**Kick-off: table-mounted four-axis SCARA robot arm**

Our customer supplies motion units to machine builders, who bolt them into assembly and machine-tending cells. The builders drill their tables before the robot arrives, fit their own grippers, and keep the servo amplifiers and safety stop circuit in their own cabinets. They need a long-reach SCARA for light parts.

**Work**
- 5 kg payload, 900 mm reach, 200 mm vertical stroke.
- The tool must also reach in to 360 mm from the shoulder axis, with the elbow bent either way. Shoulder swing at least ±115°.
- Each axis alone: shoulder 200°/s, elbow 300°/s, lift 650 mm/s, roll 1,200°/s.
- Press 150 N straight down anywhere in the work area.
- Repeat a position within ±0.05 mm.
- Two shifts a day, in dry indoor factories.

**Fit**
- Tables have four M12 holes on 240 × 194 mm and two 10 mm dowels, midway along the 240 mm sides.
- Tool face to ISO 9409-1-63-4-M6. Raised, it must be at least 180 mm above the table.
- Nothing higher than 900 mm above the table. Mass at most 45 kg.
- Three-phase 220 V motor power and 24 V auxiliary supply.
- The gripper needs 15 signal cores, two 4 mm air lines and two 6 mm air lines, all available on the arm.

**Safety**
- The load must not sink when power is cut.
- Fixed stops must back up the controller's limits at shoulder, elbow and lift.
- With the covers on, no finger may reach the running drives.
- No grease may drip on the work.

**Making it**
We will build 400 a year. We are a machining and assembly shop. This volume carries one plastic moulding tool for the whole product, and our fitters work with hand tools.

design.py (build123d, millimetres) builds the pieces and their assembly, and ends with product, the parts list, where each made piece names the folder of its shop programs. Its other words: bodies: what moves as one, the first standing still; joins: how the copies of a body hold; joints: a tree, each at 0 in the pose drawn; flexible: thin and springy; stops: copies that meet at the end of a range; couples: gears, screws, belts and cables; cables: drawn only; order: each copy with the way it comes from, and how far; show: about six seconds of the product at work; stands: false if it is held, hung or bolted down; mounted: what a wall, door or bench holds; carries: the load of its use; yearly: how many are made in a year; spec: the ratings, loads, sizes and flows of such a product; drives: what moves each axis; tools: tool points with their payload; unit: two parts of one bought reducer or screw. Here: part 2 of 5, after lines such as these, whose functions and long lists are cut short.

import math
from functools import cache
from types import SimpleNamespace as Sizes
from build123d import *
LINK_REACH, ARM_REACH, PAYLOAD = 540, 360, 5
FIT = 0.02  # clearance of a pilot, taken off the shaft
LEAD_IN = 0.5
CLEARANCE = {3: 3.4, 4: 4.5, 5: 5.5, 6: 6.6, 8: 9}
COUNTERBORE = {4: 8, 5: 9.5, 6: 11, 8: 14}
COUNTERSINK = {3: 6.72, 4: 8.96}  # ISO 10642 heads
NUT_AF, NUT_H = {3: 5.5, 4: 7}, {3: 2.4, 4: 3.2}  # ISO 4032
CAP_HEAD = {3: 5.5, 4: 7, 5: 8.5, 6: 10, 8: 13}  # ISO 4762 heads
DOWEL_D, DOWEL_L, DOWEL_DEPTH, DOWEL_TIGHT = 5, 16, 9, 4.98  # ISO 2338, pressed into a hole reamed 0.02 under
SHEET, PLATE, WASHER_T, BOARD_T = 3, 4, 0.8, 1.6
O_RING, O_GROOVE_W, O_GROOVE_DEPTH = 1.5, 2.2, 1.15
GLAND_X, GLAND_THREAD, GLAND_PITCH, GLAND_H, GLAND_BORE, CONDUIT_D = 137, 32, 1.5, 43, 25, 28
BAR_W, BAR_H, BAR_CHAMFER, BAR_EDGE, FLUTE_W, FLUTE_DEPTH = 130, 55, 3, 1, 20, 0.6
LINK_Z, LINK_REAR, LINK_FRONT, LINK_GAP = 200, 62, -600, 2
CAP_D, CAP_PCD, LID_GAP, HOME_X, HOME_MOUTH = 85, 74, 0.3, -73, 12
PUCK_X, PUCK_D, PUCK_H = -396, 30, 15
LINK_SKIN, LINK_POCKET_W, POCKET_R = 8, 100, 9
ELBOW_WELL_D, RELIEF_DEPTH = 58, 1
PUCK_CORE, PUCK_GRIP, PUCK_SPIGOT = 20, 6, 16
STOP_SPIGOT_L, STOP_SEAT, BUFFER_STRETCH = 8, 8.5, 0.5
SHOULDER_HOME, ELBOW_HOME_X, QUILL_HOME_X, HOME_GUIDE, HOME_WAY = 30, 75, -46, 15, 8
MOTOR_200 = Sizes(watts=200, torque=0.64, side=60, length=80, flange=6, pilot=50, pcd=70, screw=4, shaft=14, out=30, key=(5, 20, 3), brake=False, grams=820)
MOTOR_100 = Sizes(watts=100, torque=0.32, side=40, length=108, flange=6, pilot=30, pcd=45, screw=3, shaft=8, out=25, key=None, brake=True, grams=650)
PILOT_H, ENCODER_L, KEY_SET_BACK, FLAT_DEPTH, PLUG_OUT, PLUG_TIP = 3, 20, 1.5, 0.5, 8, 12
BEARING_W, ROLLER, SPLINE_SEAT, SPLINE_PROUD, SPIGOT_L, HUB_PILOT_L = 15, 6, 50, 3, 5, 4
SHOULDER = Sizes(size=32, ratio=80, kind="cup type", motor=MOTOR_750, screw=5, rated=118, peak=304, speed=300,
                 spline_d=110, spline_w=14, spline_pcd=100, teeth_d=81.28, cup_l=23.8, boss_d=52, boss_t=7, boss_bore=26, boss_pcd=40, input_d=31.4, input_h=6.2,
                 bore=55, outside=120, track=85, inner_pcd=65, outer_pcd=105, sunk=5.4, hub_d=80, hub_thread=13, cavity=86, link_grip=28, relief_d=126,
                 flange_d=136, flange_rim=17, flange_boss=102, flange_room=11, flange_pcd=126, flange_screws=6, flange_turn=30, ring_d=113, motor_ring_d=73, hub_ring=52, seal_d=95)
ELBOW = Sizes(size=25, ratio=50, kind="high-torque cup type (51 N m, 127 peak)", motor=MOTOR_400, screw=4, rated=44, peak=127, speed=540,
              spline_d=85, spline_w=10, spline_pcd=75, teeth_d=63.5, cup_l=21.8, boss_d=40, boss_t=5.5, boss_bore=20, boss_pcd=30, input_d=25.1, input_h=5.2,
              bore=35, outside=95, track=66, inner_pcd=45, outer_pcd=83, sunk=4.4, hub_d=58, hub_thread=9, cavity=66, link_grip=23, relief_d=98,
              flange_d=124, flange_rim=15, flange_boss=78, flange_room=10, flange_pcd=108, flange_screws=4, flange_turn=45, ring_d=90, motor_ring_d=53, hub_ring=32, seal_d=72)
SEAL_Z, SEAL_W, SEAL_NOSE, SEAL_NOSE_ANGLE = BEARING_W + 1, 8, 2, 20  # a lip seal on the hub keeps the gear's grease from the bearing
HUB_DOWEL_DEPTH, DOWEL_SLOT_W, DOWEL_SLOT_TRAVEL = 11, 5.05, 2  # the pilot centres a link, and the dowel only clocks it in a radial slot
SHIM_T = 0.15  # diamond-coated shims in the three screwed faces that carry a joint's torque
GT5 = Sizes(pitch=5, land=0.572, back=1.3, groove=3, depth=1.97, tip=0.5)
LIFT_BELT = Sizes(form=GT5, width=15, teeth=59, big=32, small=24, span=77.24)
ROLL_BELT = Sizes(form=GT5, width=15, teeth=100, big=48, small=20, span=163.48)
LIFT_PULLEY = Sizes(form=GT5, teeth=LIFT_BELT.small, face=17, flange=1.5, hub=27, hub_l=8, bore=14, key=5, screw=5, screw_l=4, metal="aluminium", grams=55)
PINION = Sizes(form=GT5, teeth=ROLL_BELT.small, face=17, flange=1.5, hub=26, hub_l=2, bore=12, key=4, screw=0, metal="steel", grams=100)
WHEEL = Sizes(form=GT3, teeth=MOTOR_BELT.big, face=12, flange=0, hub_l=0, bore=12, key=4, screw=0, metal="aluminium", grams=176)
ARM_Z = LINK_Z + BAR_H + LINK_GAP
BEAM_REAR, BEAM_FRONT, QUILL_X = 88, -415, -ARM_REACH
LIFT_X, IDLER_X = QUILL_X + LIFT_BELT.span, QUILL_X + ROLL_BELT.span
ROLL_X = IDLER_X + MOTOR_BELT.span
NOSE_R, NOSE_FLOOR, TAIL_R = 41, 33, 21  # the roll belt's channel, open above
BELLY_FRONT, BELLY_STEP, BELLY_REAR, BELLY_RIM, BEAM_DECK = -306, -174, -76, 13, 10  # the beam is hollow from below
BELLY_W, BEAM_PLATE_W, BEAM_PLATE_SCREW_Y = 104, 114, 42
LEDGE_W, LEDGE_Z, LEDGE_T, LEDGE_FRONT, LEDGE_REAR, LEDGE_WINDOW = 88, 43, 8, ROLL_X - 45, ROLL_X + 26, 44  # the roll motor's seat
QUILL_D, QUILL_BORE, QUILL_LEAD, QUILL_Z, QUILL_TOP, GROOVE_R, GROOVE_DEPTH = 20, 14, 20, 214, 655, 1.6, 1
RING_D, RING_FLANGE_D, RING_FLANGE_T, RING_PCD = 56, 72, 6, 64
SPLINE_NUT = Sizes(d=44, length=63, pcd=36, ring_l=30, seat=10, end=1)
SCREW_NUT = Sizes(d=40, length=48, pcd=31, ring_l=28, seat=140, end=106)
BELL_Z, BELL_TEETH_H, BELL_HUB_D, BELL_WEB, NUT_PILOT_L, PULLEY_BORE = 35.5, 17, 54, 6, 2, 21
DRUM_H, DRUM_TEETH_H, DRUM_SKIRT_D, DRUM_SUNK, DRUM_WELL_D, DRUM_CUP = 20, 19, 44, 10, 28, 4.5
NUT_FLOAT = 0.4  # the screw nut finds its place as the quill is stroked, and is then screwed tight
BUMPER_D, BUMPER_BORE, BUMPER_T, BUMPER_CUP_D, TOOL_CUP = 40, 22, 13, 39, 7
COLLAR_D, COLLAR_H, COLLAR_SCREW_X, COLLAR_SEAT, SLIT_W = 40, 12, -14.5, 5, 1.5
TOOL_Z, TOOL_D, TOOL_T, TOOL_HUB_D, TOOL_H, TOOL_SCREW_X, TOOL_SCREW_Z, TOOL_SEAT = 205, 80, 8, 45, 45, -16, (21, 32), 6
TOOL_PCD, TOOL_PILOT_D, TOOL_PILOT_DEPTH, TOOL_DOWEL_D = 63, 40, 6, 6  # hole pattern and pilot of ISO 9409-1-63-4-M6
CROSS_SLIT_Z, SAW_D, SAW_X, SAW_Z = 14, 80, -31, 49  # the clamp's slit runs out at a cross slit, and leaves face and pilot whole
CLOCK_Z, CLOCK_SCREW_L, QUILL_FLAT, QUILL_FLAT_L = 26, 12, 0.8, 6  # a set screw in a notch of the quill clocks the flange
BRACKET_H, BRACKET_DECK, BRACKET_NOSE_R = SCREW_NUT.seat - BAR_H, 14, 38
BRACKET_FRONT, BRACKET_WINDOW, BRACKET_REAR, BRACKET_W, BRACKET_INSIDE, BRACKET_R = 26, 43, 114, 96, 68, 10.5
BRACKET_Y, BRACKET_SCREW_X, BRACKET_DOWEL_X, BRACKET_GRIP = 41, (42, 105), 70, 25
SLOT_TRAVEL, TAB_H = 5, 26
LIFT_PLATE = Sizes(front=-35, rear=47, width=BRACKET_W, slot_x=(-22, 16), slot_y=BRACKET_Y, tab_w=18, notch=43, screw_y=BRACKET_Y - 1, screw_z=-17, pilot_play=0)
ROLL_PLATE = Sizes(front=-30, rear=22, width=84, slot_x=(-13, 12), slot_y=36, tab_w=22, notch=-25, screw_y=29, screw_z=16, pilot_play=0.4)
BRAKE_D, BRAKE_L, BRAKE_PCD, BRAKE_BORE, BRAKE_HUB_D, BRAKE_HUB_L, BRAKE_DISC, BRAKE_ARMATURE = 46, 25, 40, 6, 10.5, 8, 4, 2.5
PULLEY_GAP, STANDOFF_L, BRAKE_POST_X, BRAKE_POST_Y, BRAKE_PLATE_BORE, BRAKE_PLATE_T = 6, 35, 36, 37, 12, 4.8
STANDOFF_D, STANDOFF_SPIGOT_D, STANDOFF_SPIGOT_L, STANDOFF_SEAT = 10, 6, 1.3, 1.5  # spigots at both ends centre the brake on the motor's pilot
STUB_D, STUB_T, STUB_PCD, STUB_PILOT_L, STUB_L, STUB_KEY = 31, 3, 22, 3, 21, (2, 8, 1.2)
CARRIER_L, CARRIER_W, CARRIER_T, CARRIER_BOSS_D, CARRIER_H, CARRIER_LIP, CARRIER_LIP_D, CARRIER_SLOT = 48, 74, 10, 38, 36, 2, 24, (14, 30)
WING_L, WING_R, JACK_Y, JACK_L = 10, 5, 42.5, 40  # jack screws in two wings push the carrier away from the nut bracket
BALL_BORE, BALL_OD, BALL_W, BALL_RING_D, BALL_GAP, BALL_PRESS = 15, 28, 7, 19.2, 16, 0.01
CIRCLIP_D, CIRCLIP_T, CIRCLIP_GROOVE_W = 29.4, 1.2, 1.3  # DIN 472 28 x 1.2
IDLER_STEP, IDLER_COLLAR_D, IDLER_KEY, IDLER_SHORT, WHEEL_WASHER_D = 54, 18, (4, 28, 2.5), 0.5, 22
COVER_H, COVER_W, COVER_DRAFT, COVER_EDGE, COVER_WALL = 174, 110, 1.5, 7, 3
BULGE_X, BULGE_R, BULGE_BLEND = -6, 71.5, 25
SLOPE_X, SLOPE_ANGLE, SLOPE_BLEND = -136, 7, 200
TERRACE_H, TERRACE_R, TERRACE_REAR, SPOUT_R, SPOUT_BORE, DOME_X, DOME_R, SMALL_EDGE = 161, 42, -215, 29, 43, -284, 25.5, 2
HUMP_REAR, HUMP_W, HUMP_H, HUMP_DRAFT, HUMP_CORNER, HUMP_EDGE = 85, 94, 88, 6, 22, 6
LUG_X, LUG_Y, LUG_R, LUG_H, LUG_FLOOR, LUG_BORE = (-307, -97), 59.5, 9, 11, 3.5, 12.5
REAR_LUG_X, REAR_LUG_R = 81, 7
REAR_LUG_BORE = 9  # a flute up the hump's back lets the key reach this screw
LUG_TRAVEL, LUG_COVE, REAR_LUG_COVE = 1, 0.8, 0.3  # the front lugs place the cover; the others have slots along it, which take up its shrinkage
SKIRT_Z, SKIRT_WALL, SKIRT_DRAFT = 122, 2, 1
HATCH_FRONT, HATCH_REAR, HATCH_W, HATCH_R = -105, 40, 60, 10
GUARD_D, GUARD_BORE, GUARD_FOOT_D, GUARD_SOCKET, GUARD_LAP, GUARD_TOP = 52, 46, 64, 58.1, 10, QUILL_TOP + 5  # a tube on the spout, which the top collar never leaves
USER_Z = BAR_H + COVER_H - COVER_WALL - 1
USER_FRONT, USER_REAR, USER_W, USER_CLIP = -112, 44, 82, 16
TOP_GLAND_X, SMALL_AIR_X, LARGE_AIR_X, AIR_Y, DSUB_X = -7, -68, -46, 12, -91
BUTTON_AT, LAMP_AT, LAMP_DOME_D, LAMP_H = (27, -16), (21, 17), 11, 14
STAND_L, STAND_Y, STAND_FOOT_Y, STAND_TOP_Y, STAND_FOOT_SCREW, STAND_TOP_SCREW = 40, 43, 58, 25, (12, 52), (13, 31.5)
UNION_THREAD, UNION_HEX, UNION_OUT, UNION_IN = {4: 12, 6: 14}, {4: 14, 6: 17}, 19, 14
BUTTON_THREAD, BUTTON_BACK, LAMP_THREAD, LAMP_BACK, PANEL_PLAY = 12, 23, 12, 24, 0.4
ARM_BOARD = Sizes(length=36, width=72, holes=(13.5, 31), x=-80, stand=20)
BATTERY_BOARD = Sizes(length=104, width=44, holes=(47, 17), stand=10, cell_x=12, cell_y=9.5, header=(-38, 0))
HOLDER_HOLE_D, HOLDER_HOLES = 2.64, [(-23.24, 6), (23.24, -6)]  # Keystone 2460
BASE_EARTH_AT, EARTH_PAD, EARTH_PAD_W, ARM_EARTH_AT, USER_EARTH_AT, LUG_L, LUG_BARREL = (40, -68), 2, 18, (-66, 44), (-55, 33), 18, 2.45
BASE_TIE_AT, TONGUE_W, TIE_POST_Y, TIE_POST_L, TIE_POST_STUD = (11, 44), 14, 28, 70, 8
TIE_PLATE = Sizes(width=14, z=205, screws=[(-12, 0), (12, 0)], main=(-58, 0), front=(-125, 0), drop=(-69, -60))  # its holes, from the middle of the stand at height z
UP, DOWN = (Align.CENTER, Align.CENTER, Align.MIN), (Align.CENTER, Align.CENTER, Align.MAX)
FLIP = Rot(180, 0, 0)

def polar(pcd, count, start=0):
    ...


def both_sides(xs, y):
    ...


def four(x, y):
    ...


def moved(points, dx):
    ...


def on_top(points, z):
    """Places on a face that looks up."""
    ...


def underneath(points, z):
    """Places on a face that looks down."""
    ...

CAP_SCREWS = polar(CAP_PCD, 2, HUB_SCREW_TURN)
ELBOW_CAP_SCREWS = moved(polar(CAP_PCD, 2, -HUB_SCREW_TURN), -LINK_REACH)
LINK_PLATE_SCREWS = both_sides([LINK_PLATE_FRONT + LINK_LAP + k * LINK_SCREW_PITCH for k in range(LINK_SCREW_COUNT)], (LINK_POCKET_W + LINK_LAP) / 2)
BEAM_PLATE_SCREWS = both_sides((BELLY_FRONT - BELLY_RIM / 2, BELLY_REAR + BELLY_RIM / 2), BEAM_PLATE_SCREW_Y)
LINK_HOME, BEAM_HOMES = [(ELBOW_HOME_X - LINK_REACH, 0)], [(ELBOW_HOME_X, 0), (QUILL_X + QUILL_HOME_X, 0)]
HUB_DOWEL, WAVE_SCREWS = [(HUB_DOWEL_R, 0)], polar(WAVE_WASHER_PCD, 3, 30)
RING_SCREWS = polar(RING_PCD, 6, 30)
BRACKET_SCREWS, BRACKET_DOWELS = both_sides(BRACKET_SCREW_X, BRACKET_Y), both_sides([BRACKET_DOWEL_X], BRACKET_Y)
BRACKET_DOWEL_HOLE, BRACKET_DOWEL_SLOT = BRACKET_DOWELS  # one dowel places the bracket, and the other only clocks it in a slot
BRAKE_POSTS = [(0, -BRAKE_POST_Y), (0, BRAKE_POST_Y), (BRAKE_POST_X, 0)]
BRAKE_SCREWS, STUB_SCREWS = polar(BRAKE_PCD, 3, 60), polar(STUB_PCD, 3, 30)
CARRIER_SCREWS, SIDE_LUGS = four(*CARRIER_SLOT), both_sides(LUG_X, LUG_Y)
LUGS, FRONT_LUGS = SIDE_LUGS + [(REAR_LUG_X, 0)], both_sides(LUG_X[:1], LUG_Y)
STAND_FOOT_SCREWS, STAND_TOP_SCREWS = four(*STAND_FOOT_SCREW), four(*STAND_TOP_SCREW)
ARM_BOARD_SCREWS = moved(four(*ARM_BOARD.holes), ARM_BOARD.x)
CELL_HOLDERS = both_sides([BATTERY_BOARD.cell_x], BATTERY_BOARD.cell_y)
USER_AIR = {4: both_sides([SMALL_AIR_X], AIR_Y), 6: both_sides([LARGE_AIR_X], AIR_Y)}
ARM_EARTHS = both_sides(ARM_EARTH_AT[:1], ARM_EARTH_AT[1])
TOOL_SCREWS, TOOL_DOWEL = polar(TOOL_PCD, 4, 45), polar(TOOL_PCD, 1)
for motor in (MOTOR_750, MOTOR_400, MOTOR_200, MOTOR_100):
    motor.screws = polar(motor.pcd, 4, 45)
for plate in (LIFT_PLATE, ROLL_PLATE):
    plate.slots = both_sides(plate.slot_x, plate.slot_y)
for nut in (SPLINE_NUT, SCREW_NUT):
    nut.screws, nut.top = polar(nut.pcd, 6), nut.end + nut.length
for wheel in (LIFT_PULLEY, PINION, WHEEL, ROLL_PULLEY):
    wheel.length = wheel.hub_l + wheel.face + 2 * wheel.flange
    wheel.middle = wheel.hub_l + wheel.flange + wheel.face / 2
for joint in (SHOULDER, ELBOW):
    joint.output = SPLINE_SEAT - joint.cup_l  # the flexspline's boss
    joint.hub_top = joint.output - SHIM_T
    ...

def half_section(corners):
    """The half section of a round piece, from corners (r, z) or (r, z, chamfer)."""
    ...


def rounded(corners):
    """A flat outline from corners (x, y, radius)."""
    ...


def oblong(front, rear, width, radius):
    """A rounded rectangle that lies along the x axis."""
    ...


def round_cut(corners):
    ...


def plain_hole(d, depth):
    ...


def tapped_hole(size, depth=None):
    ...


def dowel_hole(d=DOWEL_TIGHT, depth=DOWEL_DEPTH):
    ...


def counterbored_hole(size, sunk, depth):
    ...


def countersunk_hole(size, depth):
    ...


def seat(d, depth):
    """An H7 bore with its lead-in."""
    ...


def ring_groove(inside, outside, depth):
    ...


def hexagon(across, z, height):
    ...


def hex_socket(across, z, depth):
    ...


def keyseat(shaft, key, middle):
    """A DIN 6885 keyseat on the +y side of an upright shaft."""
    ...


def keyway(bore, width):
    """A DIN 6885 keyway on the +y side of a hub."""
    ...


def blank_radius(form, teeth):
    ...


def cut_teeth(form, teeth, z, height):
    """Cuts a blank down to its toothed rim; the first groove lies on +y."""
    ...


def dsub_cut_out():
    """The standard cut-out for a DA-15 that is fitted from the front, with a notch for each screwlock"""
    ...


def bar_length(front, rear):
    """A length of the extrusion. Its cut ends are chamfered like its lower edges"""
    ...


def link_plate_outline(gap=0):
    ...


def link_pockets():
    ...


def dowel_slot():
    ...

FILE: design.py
def make_first_link():
    elbow, slot = -LINK_REACH, dowel_slot()
    with BuildPart() as link:
        add(bar_length(LINK_FRONT, LINK_REAR))
        # underside
        extrude(link_plate_outline(), SHEET, mode=Mode.SUBTRACT)
        for pocket in link_pockets():
            extrude(pocket, BAR_H - LINK_SKIN, mode=Mode.SUBTRACT)
        with Locations(underneath([(elbow, 0)], 0)):
            plain_hole(CAP_D, SHEET)
            plain_hole(ELBOW_WELL_D, BAR_H - ELBOW.link_grip)
        with Locations(underneath(LINK_PLATE_SCREWS + ELBOW_CAP_SCREWS, SHEET)):
            tapped_hole(3)
        # a seat for each joint's inner ring, with the outer ring relieved
        for j, face in ((SHOULDER, Location(FLIP)), (ELBOW, Pos(elbow, 0, BAR_H))):
            with Locations(face):
                plain_hole(j.track, SHIM_T)
                seat(j.bore, SPIGOT_L + 1)
                ring_groove(j.track - ROLLER - 1, j.relief_d, RELIEF_DEPTH)
                with Locations(on_top(HUB_DOWEL, -SPIGOT_L - 1)):
                    add(slot, mode=Mode.SUBTRACT)
        with Locations(on_top(moved(ELBOW.inner_screws, elbow), BAR_H)):
            plain_hole(CLEARANCE[ELBOW.screw], ELBOW.link_grip)
        # top
        with Locations((0, 0, BAR_H)):
            plain_hole(CAP_D, SHEET)
        with Locations(on_top(SHOULDER.inner_screws, BAR_H)):
            counterbored_hole(SHOULDER.screw, BAR_H - SHOULDER.link_grip, BAR_H)
        with Locations(on_top(CAP_SCREWS, BAR_H - SHEET)):
            tapped_hole(3)
        with Locations((HOME_X, 0, BAR_H)):
            plain_hole(HOME_MOUTH, BAR_H - HOME_GUIDE)
            plain_hole(DOWEL_D, BAR_H)
        with Locations(on_top(LINK_HOME, BAR_H)):
            plain_hole(DOWEL_D, LINK_SKIN)
        with Locations((PUCK_X, 0, BAR_H)):
            seat(PUCK_SPIGOT, STOP_SEAT)
        with Locations((PUCK_X, 0, BAR_H - STOP_SEAT)):
            tapped_hole(8)
    return link.part


def link_cap_blank():
    with BuildSketch() as blank:
        Circle(CAP_D / 2 - LID_GAP)
    return blank.sketch


def make_link_cap():
    with BuildPart() as cap:
        extrude(link_cap_blank(), SHEET)
        with Locations(on_top(CAP_SCREWS, SHEET)):
            countersunk_hole(3, SHEET)
    return cap.part


def link_plate_blank():
    with BuildSketch() as blank:
        add(link_plate_outline(LID_GAP))
        with Locations(LINK_HOME):
            Circle(HOME_WAY / 2, mode=Mode.SUBTRACT)
    return blank.sketch


def make_link_plate():
    with BuildPart() as plate:
        extrude(link_plate_blank(), SHEET)
        with Locations(underneath(LINK_PLATE_SCREWS, 0)):
            countersunk_hole(3, SHEET)
    return plate.part


# Outer arm
def belt_channel():
    slant = math.asin((NOSE_R - TAIL_R) / ROLL_BELT.span)
    (x1, y1), (x2, y2) = ((x + radius * math.sin(slant), radius * math.cos(slant)) for x, radius in ((QUILL_X, NOSE_R), (IDLER_X, TAIL_R)))
    with BuildSketch() as channel:
        with BuildLine():
            ThreePointArc((x1, y1), (QUILL_X - NOSE_R, 0), (x1, -y1))
            Line((x1, -y1), (x2, -y2))
            ThreePointArc((x2, -y2), (IDLER_X + TAIL_R, 0), (x2, y2))
            Line((x2, y2), (x1, y1))
        make_face()
    return channel.sketch


def ledge_outline():
    return oblong(LEDGE_FRONT, LEDGE_REAR, LEDGE_W, POCKET_R)


def ledge_window():
    """It passes the roll pulley, and clears the tips of the motor's screws."""
    return oblong(ROLL_X - LEDGE_WINDOW / 2, ROLL_X + LEDGE_WINDOW / 2, LEDGE_WINDOW, POCKET_R)


def belly_outline(rear):
    return oblong(BELLY_FRONT, rear, BELLY_W, POCKET_R)


def beam_plate_outline(gap=0):
    return oblong(BELLY_FRONT - BELLY_RIM + gap, BELLY_REAR + BELLY_RIM - gap, BEAM_PLATE_W - 2 * gap, POCKET_R - gap)


def make_outer_arm_beam():
    bearing = BEARING_W - LINK_GAP
    with BuildPart() as beam:
        add(bar_length(BEAM_FRONT, BEAM_REAR))
        # the roll belt goes in from above, the wheel and the motor's belt from below
        extrude(beam_plate_outline(), SHEET, mode=Mode.SUBTRACT)
        extrude(belly_outline(BELLY_REAR), LEDGE_Z - LEDGE_T, mode=Mode.SUBTRACT)
        extrude(belly_outline(BELLY_STEP), BAR_H - BEAM_DECK, mode=Mode.SUBTRACT)
        for outline, floor in ((belt_channel(), NOSE_FLOOR), (ledge_outline(), LEDGE_Z), (ledge_window(), LEDGE_Z - LEDGE_T)):
            extrude(Pos(0, 0, floor) * outline, BAR_H - floor, dir=(0, 0, 1), mode=Mode.SUBTRACT)
        with Locations(underneath(BEAM_PLATE_SCREWS, SHEET)):
            tapped_hole(3)
        with Locations(underneath(BEAM_HOMES, 0)):
            dowel_hole(DOWEL_D)
        # elbow housing
        with Locations(FLIP):
            seat(ELBOW.outside, bearing)
            plain_hole(ELBOW.cavity, BAR_H)
        with Locations(underneath([(0, 0)], bearing)):
            seat(ELBOW.seal_d, SEAL_Z + SEAL_W - BEARING_W)
        with Locations((0, 0, BAR_H)):
            seat(ELBOW.spline_d, ELBOW.face - SPLINE_SEAT)
        with Locations(underneath(ELBOW.outer_screws, bearing) + on_top(ELBOW.spline_screws, SPLINE_SEAT - LINK_GAP)):
            tapped_hole(ELBOW.screw)
        # seat of the spline nut
        with Locations(underneath([(QUILL_X, 0)], 0)):
            plain_hole(RING_FLANGE_D + 1, SPLINE_NUT.seat)
        with Locations(underneath([(QUILL_X, 0)], SPLINE_NUT.seat)):
            seat(RING_D, NOSE_FLOOR)
        with Locations(underneath(moved(RING_SCREWS, QUILL_X), SPLINE_NUT.seat) + on_top(moved(ROLL_PLATE.slots, ROLL_X), LEDGE_Z)):
            tapped_hole(4)
        # top face
        for size, points in BEAM_THREADS.items():
            with Locations(on_top(points, BAR_H)):
                tapped_hole(size)
        with Locations(on_top(moved(BRACKET_DOWELS, QUILL_X), BAR_H)):
            dowel_hole()
    return beam.part


BEAM_THREADS = {3: ARM_BOARD_SCREWS, 4: LUGS + moved(CARRIER_SCREWS, IDLER_X) + ARM_EARTHS, 5: ELBOW.flange_holes + moved(BRACKET_SCREWS, QUILL_X)}


def make_beam_plate():
    with BuildPart() as plate:
        extrude(beam_plate_outline(LID_GAP), SHEET)
        with Locations(underneath(BEAM_PLATE_SCREWS, 0)):
            countersunk_hole(3, SHEET)
    return plate.part


def bracket_outline():
    with BuildSketch() as outline:
        with BuildLine():
            side = Polyline((BRACKET_FRONT, BRACKET_W / 2), (BRACKET_REAR, BRACKET_W / 2), (BRACKET_REAR, -BRACKET_W / 2), (BRACKET_FRONT, -BRACKET_W / 2))
            turn = math.atan2(BRACKET_W / 2, BRACKET_FRONT) + math.acos(BRACKET_NOSE_R / math.hypot(BRACKET_FRONT, BRACKET_W / 2))
            x, y = BRACKET_NOSE_R * math.cos(turn), BRACKET_NOSE_R * math.sin(turn)
            Line(side @ 1, (x, -y))
            ThreePointArc((x, -y), (-BRACKET_NOSE_R, 0), (x, y))
            Line((x, y), side @ 0)
        make_face()
    return outline.sketch


def bracket_window():
    return oblong(BRACKET_WINDOW, BRACKET_REAR + 2 * BRACKET_R + 2, BRACKET_INSIDE, BRACKET_R)


def bracket_slot():
    """It points at the other dowel"""
    with BuildSketch() as slot:
        with Locations(BRACKET_DOWEL_SLOT):
            SlotCenterToCenter(DOWEL_SLOT_TRAVEL, DOWEL_SLOT_W, rotation=90)
    return slot.sketch


def make_nut_bracket():
    """Two walls astride the roll belt carry the screw nut on a deck, and the lift motor between them"""
    with BuildPart() as bracket:
        with BuildSketch():
            with Locations(both_sides([(BRACKET_FRONT + BRACKET_REAR) / 2], (BRACKET_W + BRACKET_INSIDE) / 4)):
                Rectangle(BRACKET_REAR - BRACKET_FRONT, (BRACKET_W - BRACKET_INSIDE) / 2)
        extrude(amount=BRACKET_H)
        extrude(Pos(0, 0, BRACKET_H) * bracket_outline(), BRACKET_DECK, dir=(0, 0, -1))
        extrude(bracket_window(), BRACKET_H, mode=Mode.SUBTRACT)
        with Locations((0, 0, BRACKET_H)):
            seat(RING_D + NUT_FLOAT, BRACKET_DECK)
        with Locations(on_top(RING_SCREWS, BRACKET_H)):
            plain_hole(4, BRACKET_DECK)
        with Locations(on_top(moved(LIFT_PLATE.slots, LIFT_BELT.span), BRACKET_H)):
            tapped_hole(4)
        with Locations(on_top(BRACKET_SCREWS, BRACKET_H)):
            counterbored_hole(5, BRACKET_H - BRACKET_GRIP, BRACKET_H)
        with Locations(underneath([BRACKET_DOWEL_HOLE], 0)):
            dowel_hole(DOWEL_D)
        extrude(bracket_slot(), DOWEL_DEPTH, mode=Mode.SUBTRACT)
    return bracket.part


def bent_strip(points, thickness):
    """The side view of a bent sheet from the corners of its middle line; the inside radius is one thickness."""
    with BuildSketch() as side:
        with BuildLine() as middle:
            FilletPolyline(*points, radius=1.5 * thickness)
        trace(middle.line, thickness)
    return side.sketch


def motor_plate_face(plate, motor, front, rear, stock=0):
    """The flat face of a sliding motor plate: pilot hole, slots, and the notch between its two tabs."""
    half, inner = plate.width / 2, plate.width / 2 - plate.tab_w
    tabs, plain = (rear, front) if plate.notch > 0 else (front, rear)
    side = [(plain, half, 4), (tabs, half, 0), (tabs, inner, 0), (plate.notch, inner, 1)]
    with BuildSketch() as face:
        add(rounded(side + [(x, -y, r) for x, y, r in side[::-1]]))
        Circle((motor.pilot + plate.pilot_play) / 2 - stock, mode=Mode.SUBTRACT)
        with Locations(plate.slots):
            SlotCenterToCenter(SLOT_TRAVEL, CLEARANCE[4], mode=Mode.SUBTRACT)
    return face.sketch


def motor_plate(plate, motor, start, way):
    """Two tabs take the tension screws; they bend away from x = start, down (way -1) or up (1)"""
    out = math.copysign(1.5 * PLATE, start)
    tab = bent_strip([(start - out / 6, PLATE / 2), (start + out, PLATE / 2), (start + out, PLATE / 2 + way * (TAB_H - PLATE / 2))], PLATE)
    with BuildPart() as part:
        extrude(motor_plate_face(plate, motor, plate.front, plate.rear), PLATE, dir=(0, 0, 1))
        for side in (-1, 1):
            extrude(Plane.XZ.offset(side * (plate.width - plate.tab_w) / 2) * tab, plate.tab_w / 2, both=True)
        with Locations([Pos(start + out, y, plate.screw_z) * Rot(0, 90, 0) for y in (-plate.screw_y, plate.screw_y)]):
            Cylinder(2, PLATE, mode=Mode.SUBTRACT)
        with Locations(on_top(motor.screws, PLATE)):
            plain_hole(motor.screw, PLATE)
    return part.part


def make_lift_motor_plate():
    with BuildPart() as plate:
        add(motor_plate(LIFT_PLATE, MOTOR_200, LIFT_PLATE.rear, -1))
        with Locations(underneath(BRAKE_POSTS, 0)):
            countersunk_hole(3, PLATE)
        with Locations(on_top(BRAKE_POSTS, PLATE)):
            plain_hole(STANDOFF_SPIGOT_D, STANDOFF_SEAT)
    return plate.part


def make_roll_motor_plate():
    return motor_plate(ROLL_PLATE, MOTOR_100, ROLL_PLATE.front, 1)


def brake_plate_blank():
    with BuildSketch() as blank:
        Circle(BRAKE_D / 2 + 2)
        SlotCenterToCenter(2 * BRAKE_POST_Y, 14, rotation=90)
        SlotCenterPoint((BRAKE_POST_X / 2, 0), (BRAKE_POST_X, 0), 14)
        fillet([v for v in blank.vertices() if abs(math.hypot(v.X, v.Y) - BRAKE_D / 2 - 2) < 0.01], 5)
        Circle(BRAKE_PLATE_BORE / 2, mode=Mode.SUBTRACT)
    return blank.sketch


def make_brake_plate():
    """The brake's disc rubs on this ground plate"""
    with BuildPart() as plate:
        extrude(brake_plate_blank(), BRAKE_PLATE_T)
        with Locations(on_top(BRAKE_SCREWS, BRAKE_PLATE_T)):
            plain_hole(3, BRAKE_PLATE_T)
        with Locations(on_top(BRAKE_POSTS, BRAKE_PLATE_T)):
            countersunk_hole(3, BRAKE_PLATE_T)
        with Locations(underneath(BRAKE_POSTS, 0)):
            plain_hole(STANDOFF_SPIGOT_D, STANDOFF_SEAT)
    return plate.part


STANDOFF_END = [(0, -STANDOFF_SPIGOT_L), (STANDOFF_SPIGOT_D / 2 - FIT, -STANDOFF_SPIGOT_L, 0.3), (STANDOFF_SPIGOT_D / 2 - FIT, 0), (STANDOFF_D / 2, 0)]
STANDOFF_SECTION = STANDOFF_END + [(r, STANDOFF_L - z, *cut) for r, z, *cut in STANDOFF_END[::-1]]


def make_brake_standoff():
    with BuildPart() as post:
        revolve(half_section(STANDOFF_SECTION), Axis.Z)
        with Locations(Pos(0, 0, STANDOFF_L + STANDOFF_SPIGOT_L), Pos(0, 0, -STANDOFF_SPIGOT_L) * FLIP):
            tapped_hole(3)
    return post.part


LIFT_PULLEY_Z = SCREW_NUT.seat + PULLEY_GAP
STUB_Z, BRAKE_Z = LIFT_PULLEY_Z + LIFT_PULLEY.length, SCREW_NUT.seat + PLATE + STANDOFF_L + BRAKE_PLATE_T
STUB_KEY_Z = BRAKE_Z + BRAKE_HUB_L / 2 - STUB_Z
STUB_SECTION = [(0, -STUB_PILOT_L), ((LIFT_PULLEY.bore - FIT) / 2, -STUB_PILOT_L, LEAD_IN), ((LIFT_PULLEY.bore - FIT) / 2, 0), (STUB_D / 2, 0), (STUB_D / 2, STUB_T),
                ((BRAKE_BORE - FIT) / 2, STUB_T), ((BRAKE_BORE - FIT) / 2, STUB_L, LEAD_IN), (0, STUB_L)]


def make_brake_stub():
    with BuildPart() as stub:
        revolve(half_section(STUB_SECTION), Axis.Z)
        keyseat(BRAKE_BORE, STUB_KEY, STUB_KEY_Z)
        with Locations(on_top(STUB_SCREWS, STUB_T)):
            countersunk_hole(3, STUB_T)
    return stub.part


CIRCLIP_Z = CARRIER_LIP + 2 * BALL_W + BALL_GAP


def carrier_foot():
    front, wing = -CARRIER_L / 2, WING_L - CARRIER_L / 2
    side = [(front, BRACKET_W / 2, 1), (wing, BRACKET_W / 2, 1), (wing, CARRIER_W / 2, WING_R), (CARRIER_L / 2, CARRIER_W / 2, 3)]
    return rounded([(x, -y, r) for x, y, r in side] + side[::-1])


def jack_places(x):
    return [Pos(x, side * JACK_Y, CARRIER_T / 2) * Rot(0, 90, 0) for side in (-1, 1)]


def carrier_slots():
    with BuildSketch() as slots:
        with Locations(CARRIER_SCREWS):
            SlotCenterToCenter(SLOT_TRAVEL, CLEARANCE[4])
    return slots.sketch


def make_bearing_carrier():
    with BuildPart() as carrier:
        extrude(carrier_foot(), CARRIER_T)
        Cylinder(CARRIER_BOSS_D / 2, CARRIER_H, align=UP)
        extrude(carrier_slots(), CARRIER_T, mode=Mode.SUBTRACT)
        with Locations((0, TIE_POST_Y, CARRIER_T)):
            plain_hole(4, CARRIER_T)
        with Locations(jack_places(-CARRIER_L / 2)):
            Cylinder(2, WING_L + WING_R, align=UP, mode=Mode.SUBTRACT)
        with Locations((0, 0, CARRIER_H)):
            seat(BALL_OD, CARRIER_H - CARRIER_LIP)
            plain_hole(CARRIER_LIP_D, CARRIER_H)
        with Locations((0, 0, CIRCLIP_Z + CIRCLIP_GROOVE_W)):
            plain_hole(CIRCLIP_D, CIRCLIP_GROOVE_W)
    return carrier.part


SPACER_SECTION = [(BALL_OD / 2 - 0.05, 0, 0.3), (BALL_OD / 2 - 0.05, BALL_GAP, 0.3), (CARRIER_LIP_D / 2, BALL_GAP), (CARRIER_LIP_D / 2, 0)]


def make_bearing_spacer():
    with BuildPart() as spacer:
        revolve(half_section(SPACER_SECTION), Axis.Z)
    return spacer.part


BALL_Z = (BAR_H + CARRIER_LIP, BAR_H + CARRIER_LIP + BALL_W + BALL_GAP)
PINION_Z, WHEEL_Z = IDLER_STEP - PINION.length, IDLER_STEP - PINION.length - WHEEL.length
IDLER_END, IDLER_TOP, IDLER_KEY_Z = WHEEL_Z + IDLER_SHORT, BALL_Z[1] + BALL_W + 1, (WHEEL_Z + IDLER_STEP) / 2


def idler_section(stock=0):
    wheels, journal = (PINION.bore - FIT) / 2, (BALL_BORE + BALL_PRESS) / 2 + stock
    return [(0, IDLER_END), (wheels, IDLER_END, LEAD_IN), (wheels, IDLER_STEP), (journal, IDLER_STEP, 0.3), (journal, BALL_Z[0] + BALL_W), (IDLER_COLLAR_D / 2, BALL_Z[0] + BALL_W),
            (IDLER_COLLAR_D / 2, BALL_Z[1]), (journal, BALL_Z[1]), (journal, IDLER_TOP, LEAD_IN), (0, IDLER_TOP)]


def make_intermediate_shaft():
    """Pinion and wheel share one key, and an end screw clamps them face to face against the shoulder"""
    with BuildPart() as shaft:
        revolve(half_section(idler_section()), Axis.Z)
        keyseat(PINION.bore, IDLER_KEY, IDLER_KEY_Z)
        with Locations(underneath([(0, 0)], IDLER_END)):
            tapped_hole(5)
    return shaft.part


def wheel_washer_blank():
    with BuildSketch() as blank:
        Circle(WHEEL_WASHER_D / 2)
        Circle(CLEARANCE[5] / 2, mode=Mode.SUBTRACT)
    return blank.sketch


def make_wheel_washer():
    with BuildPart() as washer:
        extrude(wheel_washer_blank(), SHEET)
    return washer.part


BELL_SEAT, BELL_R = SPLINE_NUT.top - BELL_Z, blank_radius(GT5, ROLL_BELT.big)
BELL_SECTION = [(BELL_R, 0), (BELL_R, BELL_TEETH_H), (BELL_HUB_D / 2, BELL_TEETH_H), (BELL_HUB_D / 2, BELL_SEAT + BELL_WEB, LEAD_IN), (PULLEY_BORE / 2, BELL_SEAT + BELL_WEB), (PULLEY_BORE / 2, BELL_SEAT),
                (SPLINE_NUT.d / 2, BELL_SEAT), (SPLINE_NUT.d / 2, BELL_SEAT - 2 * NUT_PILOT_L, LEAD_IN), (SPLINE_NUT.d / 2 + 1, BELL_SEAT - 2 * NUT_PILOT_L), (SPLINE_NUT.d / 2 + 1, 0, LEAD_IN)]


def make_spline_nut_pulley():
    """A bell that hangs over the nut, so that the belt pulls next to its bearing"""
    with BuildPart() as pulley:
        revolve(half_section(BELL_SECTION), Axis.Z)
        cut_teeth(GT5, ROLL_BELT.big, 0, BELL_TEETH_H)
        with Locations(on_top(SPLINE_NUT.screws, BELL_SEAT + BELL_WEB)):
            plain_hole(CLEARANCE[5], BELL_WEB)
    return pulley.part


DRUM_R, DRUM_TEETH_Z = blank_radius(GT5, LIFT_BELT.big), DRUM_H - DRUM_TEETH_H
DRUM_SECTION = [(DRUM_SKIRT_D / 2, -NUT_PILOT_L), (DRUM_SKIRT_D / 2, DRUM_TEETH_Z), (DRUM_R, DRUM_TEETH_Z), (DRUM_R, DRUM_H), (BUMPER_CUP_D / 2, DRUM_H, LEAD_IN),
                (BUMPER_CUP_D / 2, DRUM_H - DRUM_CUP), (DRUM_WELL_D / 2, DRUM_H - DRUM_CUP), (DRUM_WELL_D / 2, DRUM_H - DRUM_SUNK), (PULLEY_BORE / 2, DRUM_H - DRUM_SUNK),
                (PULLEY_BORE / 2, 0), (SCREW_NUT.d / 2, 0), (SCREW_NUT.d / 2, -NUT_PILOT_L, LEAD_IN)]


def make_screw_nut_pulley():
    with BuildPart() as pulley:
        revolve(half_section(DRUM_SECTION), Axis.Z)
        cut_teeth(GT5, LIFT_BELT.big, DRUM_TEETH_Z, DRUM_TEETH_H)
        with Locations(on_top(SCREW_NUT.screws, DRUM_H)):
            counterbored_hole(5, DRUM_SUNK, DRUM_H)
    return pulley.part


def clamp_places(x, seat_y, heights):
    """Where the heads of a slit hub's screws bear; they go in from -y."""
    return [Pos(x, -seat_y, z) * Rot(90, 0, 0) for z in heights]


def clamp_holes(size, x, seat_y, heights):
    with Locations(clamp_places(x, seat_y, heights)):
        Cylinder(COUNTERBORE[size] / 2, TOOL_D, align=UP, mode=Mode.SUBTRACT)
        Box(TOOL_D, COUNTERBORE[size], TOOL_D, align=(Align.MAX, Align.CENTER, Align.MIN), mode=Mode.SUBTRACT)
        plain_hole(CLEARANCE[size], seat_y)
        plain_hole(size, TOOL_D)


COLLAR_SECTION = [(COLLAR_D / 2, 0, LEAD_IN), (COLLAR_D / 2, COLLAR_H, LEAD_IN), (QUILL_D / 2, COLLAR_H, LEAD_IN), (QUILL_D / 2, 0, LEAD_IN)]

def make_top_collar():
    with BuildPart() as collar:
        revolve(half_section(COLLAR_SECTION), Axis.Z)
        Box(COLLAR_D, SLIT_W, COLLAR_H, align=(Align.MAX, Align.CENTER, Align.MIN), mode=Mode.SUBTRACT)
        clamp_holes(4, COLLAR_SCREW_X, COLLAR_SEAT, [COLLAR_H / 2])
    return collar.part


TOOL_SECTION = [(TOOL_D / 2, 0, LEAD_IN), (TOOL_D / 2, TOOL_T, LEAD_IN), (TOOL_HUB_D / 2, TOOL_T, LEAD_IN), (TOOL_HUB_D / 2, TOOL_H, LEAD_IN),
                (BUMPER_CUP_D / 2, TOOL_H, LEAD_IN), (BUMPER_CUP_D / 2, TOOL_H - TOOL_CUP), (QUILL_D / 2, TOOL_H - TOOL_CUP, LEAD_IN), (QUILL_D / 2, QUILL_Z - TOOL_Z),
                (QUILL_BORE / 2, QUILL_Z - TOOL_Z), (QUILL_BORE / 2, TOOL_PILOT_DEPTH), (TOOL_PILOT_D / 2, TOOL_PILOT_DEPTH), (TOOL_PILOT_D / 2, 0, LEAD_IN)]


def clock_place(y):
    return Pos(0, y, CLOCK_Z) * Rot(-90, 0, 0)


def make_tool_flange():
    with BuildPart() as flange:
        revolve(Rot(0, 0, -90) * half_section(TOOL_SECTION), Axis.Z)
        with Locations(on_top(TOOL_SCREWS, TOOL_T)):  # ISO 9409-1-63-4-M6
            plain_hole(6, TOOL_T)
        with Locations(on_top(TOOL_DOWEL, TOOL_T)):
            plain_hole(TOOL_DOWEL_D, TOOL_T)
        with Locations((SAW_X, 0, SAW_Z)):
            Cylinder(SAW_D / 2, SLIT_W, rotation=(90, 0, 0), mode=Mode.SUBTRACT)
        with Locations((0, 0, CROSS_SLIT_Z)):
            Box(TOOL_D, TOOL_D, SLIT_W, align=(Align.MAX, Align.CENTER, Align.MIN), mode=Mode.SUBTRACT)
        clamp_holes(5, TOOL_SCREW_X, TOOL_SEAT, TOOL_SCREW_Z)
        with Locations(clock_place(TOOL_HUB_D / 2)):
            plain_hole(5, TOOL_HUB_D / 2)
    return flange.part


def make_quill_bumper():
    with BuildPart() as bumper:
        Cylinder(BUMPER_D / 2, BUMPER_T, align=UP)
        Hole(BUMPER_BORE / 2)
    return bumper.part


STAND_Z = BAR_H + ELBOW.flange_rim
STAND_H = USER_Z - SHEET - STAND_Z


def make_conduit_stand():
    web = STAND_Y - SHEET / 2
    with BuildPart() as stand:
        extrude(Plane.YZ * bent_strip([(STAND_FOOT_Y, SHEET / 2), (web, SHEET / 2), (web, STAND_H - SHEET / 2), (STAND_TOP_Y, STAND_H - SHEET / 2)], SHEET), STAND_L / 2, both=True)
        with Locations(on_top([p for p in STAND_FOOT_SCREWS if p[1] > 0], SHEET)):
            plain_hole(CLEARANCE[4], SHEET)
        with Locations(on_top([p for p in STAND_TOP_SCREWS if p[1] > 0], STAND_H)):
            plain_hole(3, SHEET)
        with Locations([Pos(x, STAND_Y, TIE_PLATE.z - STAND_Z) * Rot(-90, 0, 0) for x, _ in TIE_PLATE.screws]):
            plain_hole(CLEARANCE[4], SHEET)
    return stand.part


TIE_PLATE_HOLES = [*TIE_PLATE.screws, TIE_PLATE.main, TIE_PLATE.front, TIE_PLATE.drop]


def tie_plate_blank():
    half, (x, low) = TIE_PLATE.width / 2, TIE_PLATE.drop
    front, rear = TIE_PLATE.front[0] - half, TIE_PLATE.screws[-1][0] + half
    corners = [(rear, -half), (rear, half), (front, half), (front, -half), (x - half, -half), (x - half, low - half), (x + half, low - half), (x + half, -half)]
    with BuildSketch() as blank:
        add(rounded([(*corner, 4) for corner in corners]))
    return blank.sketch


def make_tie_plate():
    """It reaches forward from a stand, with a leg down toward the arm board"""
    with BuildPart() as plate:
        extrude(tie_plate_blank(), SHEET, dir=(0, 0, 1))
        with Locations(on_top(TIE_PLATE_HOLES, SHEET)):
            plain_hole(4, SHEET)
    return plate.part


def user_panel_blank():
    half = USER_W / 2
    side = [(USER_FRONT, -half, 5), (USER_REAR - USER_CLIP, -half, 10), (USER_REAR, USER_CLIP - half, 10)]
    with BuildSketch() as blank:
        add(rounded(side + [(x, -y, r) for x, y, r in side[::-1]]))
        for d, points in ((GLAND_THREAD, [(TOP_GLAND_X, 0)]), (BUTTON_THREAD, [BUTTON_AT]), (LAMP_THREAD, [LAMP_AT]),
                          *((UNION_THREAD[tube], points) for tube, points in USER_AIR.items())):
            with Locations(points):
                Circle((d + PANEL_PLAY) / 2, mode=Mode.SUBTRACT)
        with Locations((DSUB_X, 0)):
            add(dsub_cut_out(), rotation=90, mode=Mode.SUBTRACT)
    return blank.sketch


def make_user_panel():
    with BuildPart() as panel:
        extrude(user_panel_blank(), SHEET)
        with Locations(on_top(STAND_TOP_SCREWS, SHEET)):
            countersunk_hole(3, SHEET)
        with Locations(on_top([USER_EARTH_AT], SHEET)):
            plain_hole(4, SHEET)
    return panel.part


# Cover
def drafted(z, inset, angle=COVER_DRAFT):
    return inset + z * math.tan(math.radians(angle))


def cover_plan(z, inset):
    """Round nose, straight flanks and the bulge over the elbow motor, at height z."""
    less = drafted(z, inset)
    half, bulge, blend = COVER_W / 2 - less, BULGE_R - less, BULGE_BLEND + less
    run = math.sqrt((bulge + blend) ** 2 - (half + blend) ** 2)
    waist = (BULGE_X - run * bulge / (bulge + blend), (half + blend) * bulge / (bulge + blend))
    with BuildSketch() as plan:
        with BuildLine():
            ThreePointArc((QUILL_X, half), (QUILL_X - half, 0), (QUILL_X, -half))
            for side in (-1, 1):
                Line((QUILL_X, side * half), (BULGE_X - run, side * half))
                TangentArc((BULGE_X - run, side * half), (waist[0], side * waist[1]), tangent=(1, 0))
            ThreePointArc(waist, (BULGE_X + bulge, 0), (waist[0], -waist[1]))
        make_face()
    return plan.sketch


def cover_roof(inset):
    """The side view: level over the elbow, falling toward the nose."""
    slope, top = math.tan(math.radians(SLOPE_ANGLE)), COVER_H - inset
    knee = SLOPE_X + inset * math.tan(math.radians(SLOPE_ANGLE / 2))
    front, rear = BEAM_FRONT - 20, BEAM_REAR + 20
    return rounded([(front, -10, 0), (rear, -10, 0), (rear, top, 0), (knee, top, SLOPE_BLEND - inset), (front, top - (knee - front) * slope, 0)])


def tapered(plan, height, angle, edge):
    with BuildPart() as block:
        extrude(plan, height, taper=angle)
        if edge > 0:
            fillet(block.edges().group_by(Axis.Z)[-1], edge)
    return block.part


@cache
def cover_body(inset=0):
    """The cover's outer form, or with an inset of one wall the room inside it."""
    small, foot = max(SMALL_EDGE - inset, 1), TERRACE_H - 40
    with BuildPart() as body:
        extrude(cover_plan(0, inset), COVER_H + 5, taper=COVER_DRAFT)
        extrude(Plane.XZ * cover_roof(inset), BULGE_R + 10, both=True, mode=Mode.INTERSECT)
        roof = body.faces().filter_by(lambda f: f.normal_at().Z > 0.9)
        fillet([e for e in roof.edges() if sum(e in f.edges() for f in roof) == 1], COVER_EDGE - inset)
        terrace = TERRACE_R - drafted(foot - TERRACE_H, inset)
        bosses = [tapered(Pos(0, 0, foot) * oblong(QUILL_X - terrace, TERRACE_REAR + terrace, 2 * terrace, terrace - 0.5), TERRACE_H - inset - foot, COVER_DRAFT, small)]
        for x, radius in ((QUILL_X, SPOUT_R), (DOME_X, DOME_R)):
            bosses.append(tapered(Pos(x, 0, foot) * Face(Wire.make_circle(radius - drafted(foot - TERRACE_H, inset))), COVER_H - inset - foot, COVER_DRAFT, small))
        bosses.append(tapered(oblong(0, HUMP_REAR - inset, HUMP_W - 2 * inset, HUMP_CORNER - inset), HUMP_H - inset, HUMP_DRAFT, HUMP_EDGE - inset))
        for boss in bosses:
            add(boss)
            fillet([e for e in body.edges(Select.NEW) if e.center().Z > 0.01], small if boss is bosses[0] else SMALL_EDGE + inset)
    return body.part


def cover_lugs():
    return [Pos(*at) * tapered(Face(Wire.make_circle(LUG_R if at in SIDE_LUGS else REAR_LUG_R)), LUG_H, COVER_DRAFT, 1) for at in LUGS]


def lug_well(bore, height, draft, cove, slotted):
    with BuildPart() as well:
        with BuildSketch():
            if slotted:
                SlotCenterToCenter(LUG_TRAVEL, CLEARANCE[4])
            else:
                Circle(CLEARANCE[4] / 2)
        extrude(amount=LUG_FLOOR, taper=-SKIRT_DRAFT if slotted else 0)
        revolve(half_section([(0, LUG_FLOOR), (bore / 2, LUG_FLOOR, cove), (drafted(height - LUG_FLOOR, bore / 2, draft), height), (0, height)]), Axis.Z)
    return well.part


def lug_wells():
    """The room for a screw in each lug."""
    sides = [Pos(*at) * lug_well(LUG_BORE, LUG_H, COVER_DRAFT, LUG_COVE, at not in FRONT_LUGS) - cover_body() for at in SIDE_LUGS]
    return sides + [Pos(REAR_LUG_X, 0) * lug_well(REAR_LUG_BORE, HUMP_H, SKIRT_DRAFT, REAR_LUG_COVE, True)]


def cover_room():
    """The inside, with the hatch over the user panel. A skirt round the quill's way keeps fingers off the belts"""
    flute = REAR_LUG_BORE / 2 + COVER_WALL
    with BuildPart() as room:
        add(cover_body(COVER_WALL))
        extrude(Pos(0, 0, COVER_H) * oblong(HATCH_FRONT, HATCH_REAR, HATCH_W, HATCH_R), COVER_WALL, dir=(0, 0, -1))
        add(quill_way(SKIRT_WALL), mode=Mode.SUBTRACT)
        with Locations((REAR_LUG_X, 0)):
            Cone(flute, drafted(HUMP_H, flute, SKIRT_DRAFT), HUMP_H, align=UP, mode=Mode.SUBTRACT)
    return room.part


def quill_way(more=0):
    radius, height = SPOUT_BORE / 2 + more, COVER_H - SKIRT_Z
    return Pos(QUILL_X, 0, SKIRT_Z) * Solid.make_cone(radius, drafted(height, radius, SKIRT_DRAFT), height)


def make_cover():
    with BuildPart() as cover:
        add(cover_body())
        add(cover_lugs())
        add([cover_room(), quill_way(), *lug_wells()], mode=Mode.SUBTRACT)
    return cover.part


GUARD_FOOT_Z = BAR_H + COVER_H - GUARD_LAP
GUARD_L = GUARD_TOP - ARM_Z - GUARD_FOOT_Z
GUARD_SECTION = [(GUARD_FOOT_D / 2, 0, LEAD_IN), (GUARD_FOOT_D / 2, GUARD_LAP + COVER_WALL, LEAD_IN), (GUARD_D / 2, GUARD_LAP + COVER_WALL), (GUARD_D / 2, GUARD_L, LEAD_IN),
                 (GUARD_BORE / 2, GUARD_L, LEAD_IN), (GUARD_BORE / 2, GUARD_LAP), (GUARD_SOCKET / 2, GUARD_LAP), (GUARD_SOCKET / 2, 0, LEAD_IN)]


def make_quill_guard():
    """It is bonded over the cover's spout and stands on its rim"""
    with BuildPart() as guard:
        revolve(half_section(GUARD_SECTION), Axis.Z)
    return guard.part


# Boards
def bare_board(board, holders=()):
    with BuildPart() as laminate:
        with BuildSketch():
            RectangleRounded(board.length, board.width, 2)
            with Locations(four(*board.holes)):
                Circle(1.6, mode=Mode.SUBTRACT)
            for holder in holders:
                with Locations(holder), Locations(HOLDER_HOLES):
                    Circle(HOLDER_HOLE_D / 2, mode=Mode.SUBTRACT)
        extrude(amount=BOARD_T)
    return laminate.part


def make_arm_board():
    return bare_board(ARM_BOARD)


def make_battery_board():
    return bare_board(BATTERY_BOARD, CELL_HOLDERS)


# Bought: fasteners
HEX_KEY = {3: 2.5, 4: 3, 5: 4, 6: 5, 8: 6}


def shank(size, length):
    return [(0, -length), (size / 2, -length, min(0.12 * size, 0.6))]


@cache
def cap_screw(size, length):
    with BuildPart() as screw:
        revolve(half_section([*shank(size, length), (size / 2, 0), (CAP_HEAD[size] / 2, 0), (CAP_HEAD[size] / 2, size, size / 10), (0, size)]), Axis.Z)
        hex_socket(HEX_KEY[size], size, 0.55 * size)
    return screw.part


@cache
def button_screw(size, length):
    head = [(0.95 * size, 0), (0.95 * size, 0.08 * size), (0.86 * size, 0.22 * size), (0.66 * size, 0.42 * size), (0.4 * size, 0.55 * size), (0, 0.55 * size)]
    with BuildPart() as screw:
        revolve(half_section([*shank(size, length), (size / 2, 0), *head]), Axis.Z)
        hex_socket(HEX_KEY[size] - 0.5, 0.55 * size, 0.35 * size)
    return screw.part


@cache
def countersunk_screw(size, length):
    with BuildPart() as screw:
        revolve(half_section([*shank(size, length), (size / 2, (size - COUNTERSINK[size]) / 2), (COUNTERSINK[size] / 2, 0), (0, 0)]), Axis.Z)
        hex_socket(HEX_KEY[size] - 0.5, 0, 0.4 * size)
    return screw.part


@cache
def set_screw(size, length):
    with BuildPart() as screw:
        revolve(half_section([*shank(size, length), (size / 2, 0), (0, 0)]), Axis.Z)
        hex_socket(size / 2, 0, min(0.4 * length, 0.6 * size))
    return screw.part


@cache
def tube(bore, outside, length):
    with BuildPart() as ring:
        Cylinder(outside / 2, length, align=UP)
        Hole(bore / 2)
    return ring.part


@cache
def washer_screw(size, length):
    """A cap screw with a captive washer, which bears on z = 0."""
    with BuildPart() as screw:
        add(Pos(0, 0, WASHER_T) * cap_screw(size, length))
        Cylinder(CAP_HEAD[size] / 2 + 1, WASHER_T, align=UP)
    return screw.part


@cache
def locking_screw(size, length):
    """A cap screw with a captive spring washer, which is drawn pressed flat on z = 0."""
    with BuildPart() as screw:
        add(washer_screw(size, length))
        with Locations((size / 2, 0)):
            Box(size, 0.5, WASHER_T, align=(Align.MIN, Align.CENTER, Align.MIN), mode=Mode.SUBTRACT)
    return screw.part


@cache
def make_dowel():
    with BuildPart() as pin:
        revolve(half_section([(0, 0), (DOWEL_D / 2, 0, 0.5), (DOWEL_D / 2, DOWEL_L, 0.5), (0, DOWEL_L)]), Axis.Z)
    return pin.part


def o_ring(bore):
    with BuildPart() as ring:
        Torus((bore + O_RING) / 2, O_RING / 2)
    return ring.part


def parallel_key(key):
    width, length, _ = key
    with BuildPart() as bar:
        with BuildSketch():
            SlotOverall(length, width)
        extrude(amount=width)
        chamfer(bar.faces().filter_by(Axis.Z).edges(), 0.3 if width > 3 else 0.2)
    return bar.part


@cache
def standoff(size, length, stud=0):
    with BuildPart() as post:
        hexagon(CAP_HEAD[size], 0, length)
        if stud:
            Cylinder(size / 2, stud, align=DOWN)
        with Locations([Pos(0, 0, length)] + ([] if stud else [FLIP])):
            plain_hole(size, standoff_thread(size, length, stud))
    return post.part


def standoff_thread(size, length, stud):
    return min(2 * size, length - 1) if stud else min(length / 2, 3 * size)


@cache
def lock_nut(thread, across, height):
    """It lies under z = 0."""
    with BuildPart() as nut:
        hexagon(across, -height, height)
        Hole(thread / 2)
    return nut.part


@cache
def hexagon_nut(size):
    with BuildPart() as nut:
        hexagon(NUT_AF[size], 0, NUT_H[size])
        Hole(size / 2)
    return nut.part


@cache
def friction_shim(bore, outside, pcd, turn, screw):
    with BuildPart() as shim:
        add(tube(bore, outside, SHIM_T))
        with Locations(on_top(polar(pcd, 8, turn), SHIM_T)):
            plain_hole(CLEARANCE[screw], SHIM_T)
    return shim.part


def ring_shim(j):
    return friction_shim(j.bore + 0.2, j.hub_d, j.inner_pcd, 0, j.screw)


def make_circlip():
    outer = CIRCLIP_D / 2
    with BuildPart() as ring:
        with BuildSketch():
            Circle(outer)
            with Locations((0, -0.6)):
                Circle(outer - 2.3, mode=Mode.SUBTRACT)
            with Locations((-4.6, 2.6 - outer), (4.6, 2.6 - outer)):
                Circle(2.3)
                Circle(1, mode=Mode.SUBTRACT)
            Circle(outer, mode=Mode.INTERSECT)
            Rectangle(5.4, 2 * outer, align=(Align.CENTER, Align.MAX), mode=Mode.SUBTRACT)
        extrude(amount=CIRCLIP_T)
    return ring.part


# Bought: servo motors. The mounting face lies on z = 0, the shaft points up, and the plugs are on +x.
def motor_outline(m, less=0):
    notch = CAP_HEAD[m.screw] / 2 + 0.5
    with BuildSketch() as outline:
        Rectangle(m.side - less, m.side - less)
        with Locations(four(m.side / 2, m.side / 2)):
            RectangleRounded(*[m.side - 2 * (m.screws[0][0] - notch)] * 2, notch, mode=Mode.SUBTRACT)
    return outline.sketch


def rotor_section(m, gap=0):
    back, shaft, core = ENCODER_L - m.length, m.shaft / 2 + gap, 0.27 * m.side + gap
    return [(0, back - 8 - gap), (shaft, back - 8 - gap), (shaft, back + 9 - gap), (core, back + 9 - gap), (core, gap - 14), (shaft, gap - 14), (shaft, m.out, LEAD_IN), (0, m.out)]


def motor_case(m, sealed=False):
    with BuildPart() as case:
        with BuildSketch():
            RectangleRounded(m.side, m.side, m.side / 16)
            with Locations(m.screws):
                Circle(CLEARANCE[m.screw] / 2, mode=Mode.SUBTRACT)
        extrude(amount=-m.flange)
        extrude(motor_outline(m), ENCODER_L - m.length)
        revolve(half_section([(0, 0), ((m.pilot - FIT) / 2, 0), ((m.pilot - FIT) / 2, PILOT_H, LEAD_IN), (0, PILOT_H)]), Axis.Z)
        round_cut(rotor_section(m, 0.05))
        if sealed:
            with Locations((0, 0, PILOT_H)):
                plain_hole(m.shaft + 11, 7)
    return case.part


def key_middle(m):
    return m.out - KEY_SET_BACK - m.key[1] / 2


def motor_rotor(m):
    with BuildPart() as rotor:
        revolve(half_section([(r - FIT / 2 if r else 0, *rest) for r, *rest in rotor_section(m)]), Axis.Z)
        if m.key:
            keyseat(m.shaft, m.key, key_middle(m))
            with Locations((0, 0, m.out)):
                plain_hole(5, 12)
        else:
            with Locations((0, m.shaft / 2 - FLAT_DEPTH, PILOT_H + 2)):
                Box(m.shaft, 2, m.out, align=(Align.CENTER, Align.MIN, Align.MIN), mode=Mode.SUBTRACT)
    return rotor.part


def motor_encoder(m):
    with BuildPart() as cap:
        extrude(Pos(0, 0, -m.length) * motor_outline(m, 1), ENCODER_L)
        with Locations((0, 0, ENCODER_L - m.length)):
            plain_hole(0.6 * m.side, ENCODER_L - 8)
    return cap.part


def plug_spots(m):
    """The middles of the power plug, the encoder plug and, round the corner, the brake plug."""
    x, y, z = m.side / 2 + PLUG_OUT, m.side / (-6 if m.brake else 6), ENCODER_L + 12 - m.length
    return [Pos(x, -y, z), Pos(x, y, ENCODER_L / 2 - m.length)] + [Rot(0, 0, -90) * Pos(x, 0, z)] * m.brake


def motor_plugs(m, way):
    """Keyed, angled plugs whose leads leave toward the shaft (way 1) or away from it (-1). Each is drawn in one with its socket"""
    with BuildPart() as plugs:
        for spot, foot in zip(plug_spots(m), (PLUG_OUT, PLUG_OUT + 0.5, PLUG_OUT)):
            with Locations(spot * Pos(-foot, 0)):
                Box(foot + 5, 11, 12, align=(Align.MIN, Align.CENTER, Align.CENTER))
            with Locations(spot * Pos(0, 0, way * PLUG_TIP / 2)):
                Cylinder(4, PLUG_TIP)
    return plugs.part


def motor_seal(m):
    shaft, outside = (m.shaft - FIT) / 2, (m.shaft + 11) / 2
    with BuildPart() as seal:
        revolve(half_section([(shaft + 1.5, -4), (outside, -4), (outside, PILOT_H), (outside - 1.5, PILOT_H), (outside - 1.5, -2.5), (shaft + 2, -2.5), (shaft + 2, 2), (shaft, 1.5), (shaft, 0.5)]), Axis.Z)
    return seal.part


# Bought: strain wave sets and crossed roller bearings, each in its joint's frame. The fine teeth are drawn smooth
def circular_spline(j):
    low, high, outside = SPLINE_SEAT, SPLINE_SEAT + j.spline_w, (j.spline_d - FIT) / 2
    with BuildPart() as ring:
        revolve(half_section([(0.501 * j.teeth_d, low), (outside, low, 0.8), (outside, high, 0.8), (0.501 * j.teeth_d, high)]), Axis.Z)
        with Locations(on_top(j.spline_screws, high)):
            plain_hole(CLEARANCE[j.screw], j.spline_w)
    return ring.part


def flexspline(j):
    r, t, low, boss, rim = 0.4965 * j.teeth_d, 0.012 * j.teeth_d, j.output, j.boss_d / 2, SPLINE_SEAT + j.spline_w
    with BuildPart() as cup:
        revolve(half_section([(j.boss_bore / 2, low), (boss, low), (boss, low + t / 2), (r - 4 * t, low + t / 2), (r - t / 2, low + 4 * t), (r - t / 2, SPLINE_SEAT - t), (r, SPLINE_SEAT), (r, rim),
                              (r - 1.5 * t, rim), (r - 1.5 * t, low + 4.5 * t), (r - 4.5 * t, low + 1.5 * t), (boss, low + 1.5 * t), (boss, low + j.boss_t), (j.boss_bore / 2, low + j.boss_t)]), Axis.Z)
        with Locations(on_top(j.boss_screws, low + j.boss_t)):
            plain_hole(CLEARANCE[j.screw], j.boss_t)
    return cup.part


def wave_generator(j):
    ball, track, top = 0.07 * j.teeth_d, 0.41 * j.teeth_d, SPLINE_SEAT + j.spline_w
    with BuildPart() as plug:
        revolve(half_section([(j.motor.shaft / 2, SPLINE_SEAT), (0.477 * j.teeth_d, SPLINE_SEAT, LEAD_IN), (0.477 * j.teeth_d, top), (j.input_d / 2, top), (j.input_d / 2, top + j.input_h), (j.motor.shaft / 2, top + j.input_h, LEAD_IN)]), Axis.Z)
        with Locations((0, 0, top)):
            ring_groove(2 * track - 0.8 * ball, 2 * track + 0.8 * ball, j.spline_w / 2)
        with Locations(on_top(polar(2 * track, 23), top - j.spline_w / 2)):
            Sphere(ball / 2)
        keyway(j.motor.shaft, j.motor.key[0])
        with Locations(underneath(WAVE_SCREWS, SPLINE_SEAT)):
            plain_hole(3, 7)
    return plug.part


def roller_track(radius, middle, half):
    return [(radius, middle - half), (radius + half, middle), (radius, middle + half)]


def bearing_outer_ring(j):
    inside = j.track / 2 + 0.25
    with BuildPart() as ring:
        revolve(half_section([((j.outside - FIT) / 2, BEARING_W, 0.75), ((j.outside - FIT) / 2, 0, 0.75), (inside, 0), *roller_track(inside, BEARING_W / 2, 0.7 * ROLLER), (inside, BEARING_W)]), Axis.Z)
        with Locations(underneath(j.outer_screws, 0)):
            counterbored_hole(j.screw, j.sunk, BEARING_W)
    return ring.part


def bearing_inner_ring(j):
    """The row of crossed rollers is drawn as one ridge on this ring"""
    outside = j.track / 2 + 0.15
    with BuildPart() as ring:
        revolve(half_section([(j.bore / 2, BEARING_W, 0.75), (j.bore / 2, 0, 0.75), (outside, 0), *roller_track(outside, BEARING_W / 2, 0.7 * ROLLER), (outside, BEARING_W)]), Axis.Z)
        with Locations(on_top(j.inner_screws, BEARING_W)):
            plain_hole(j.screw, BEARING_W)
    return ring.part
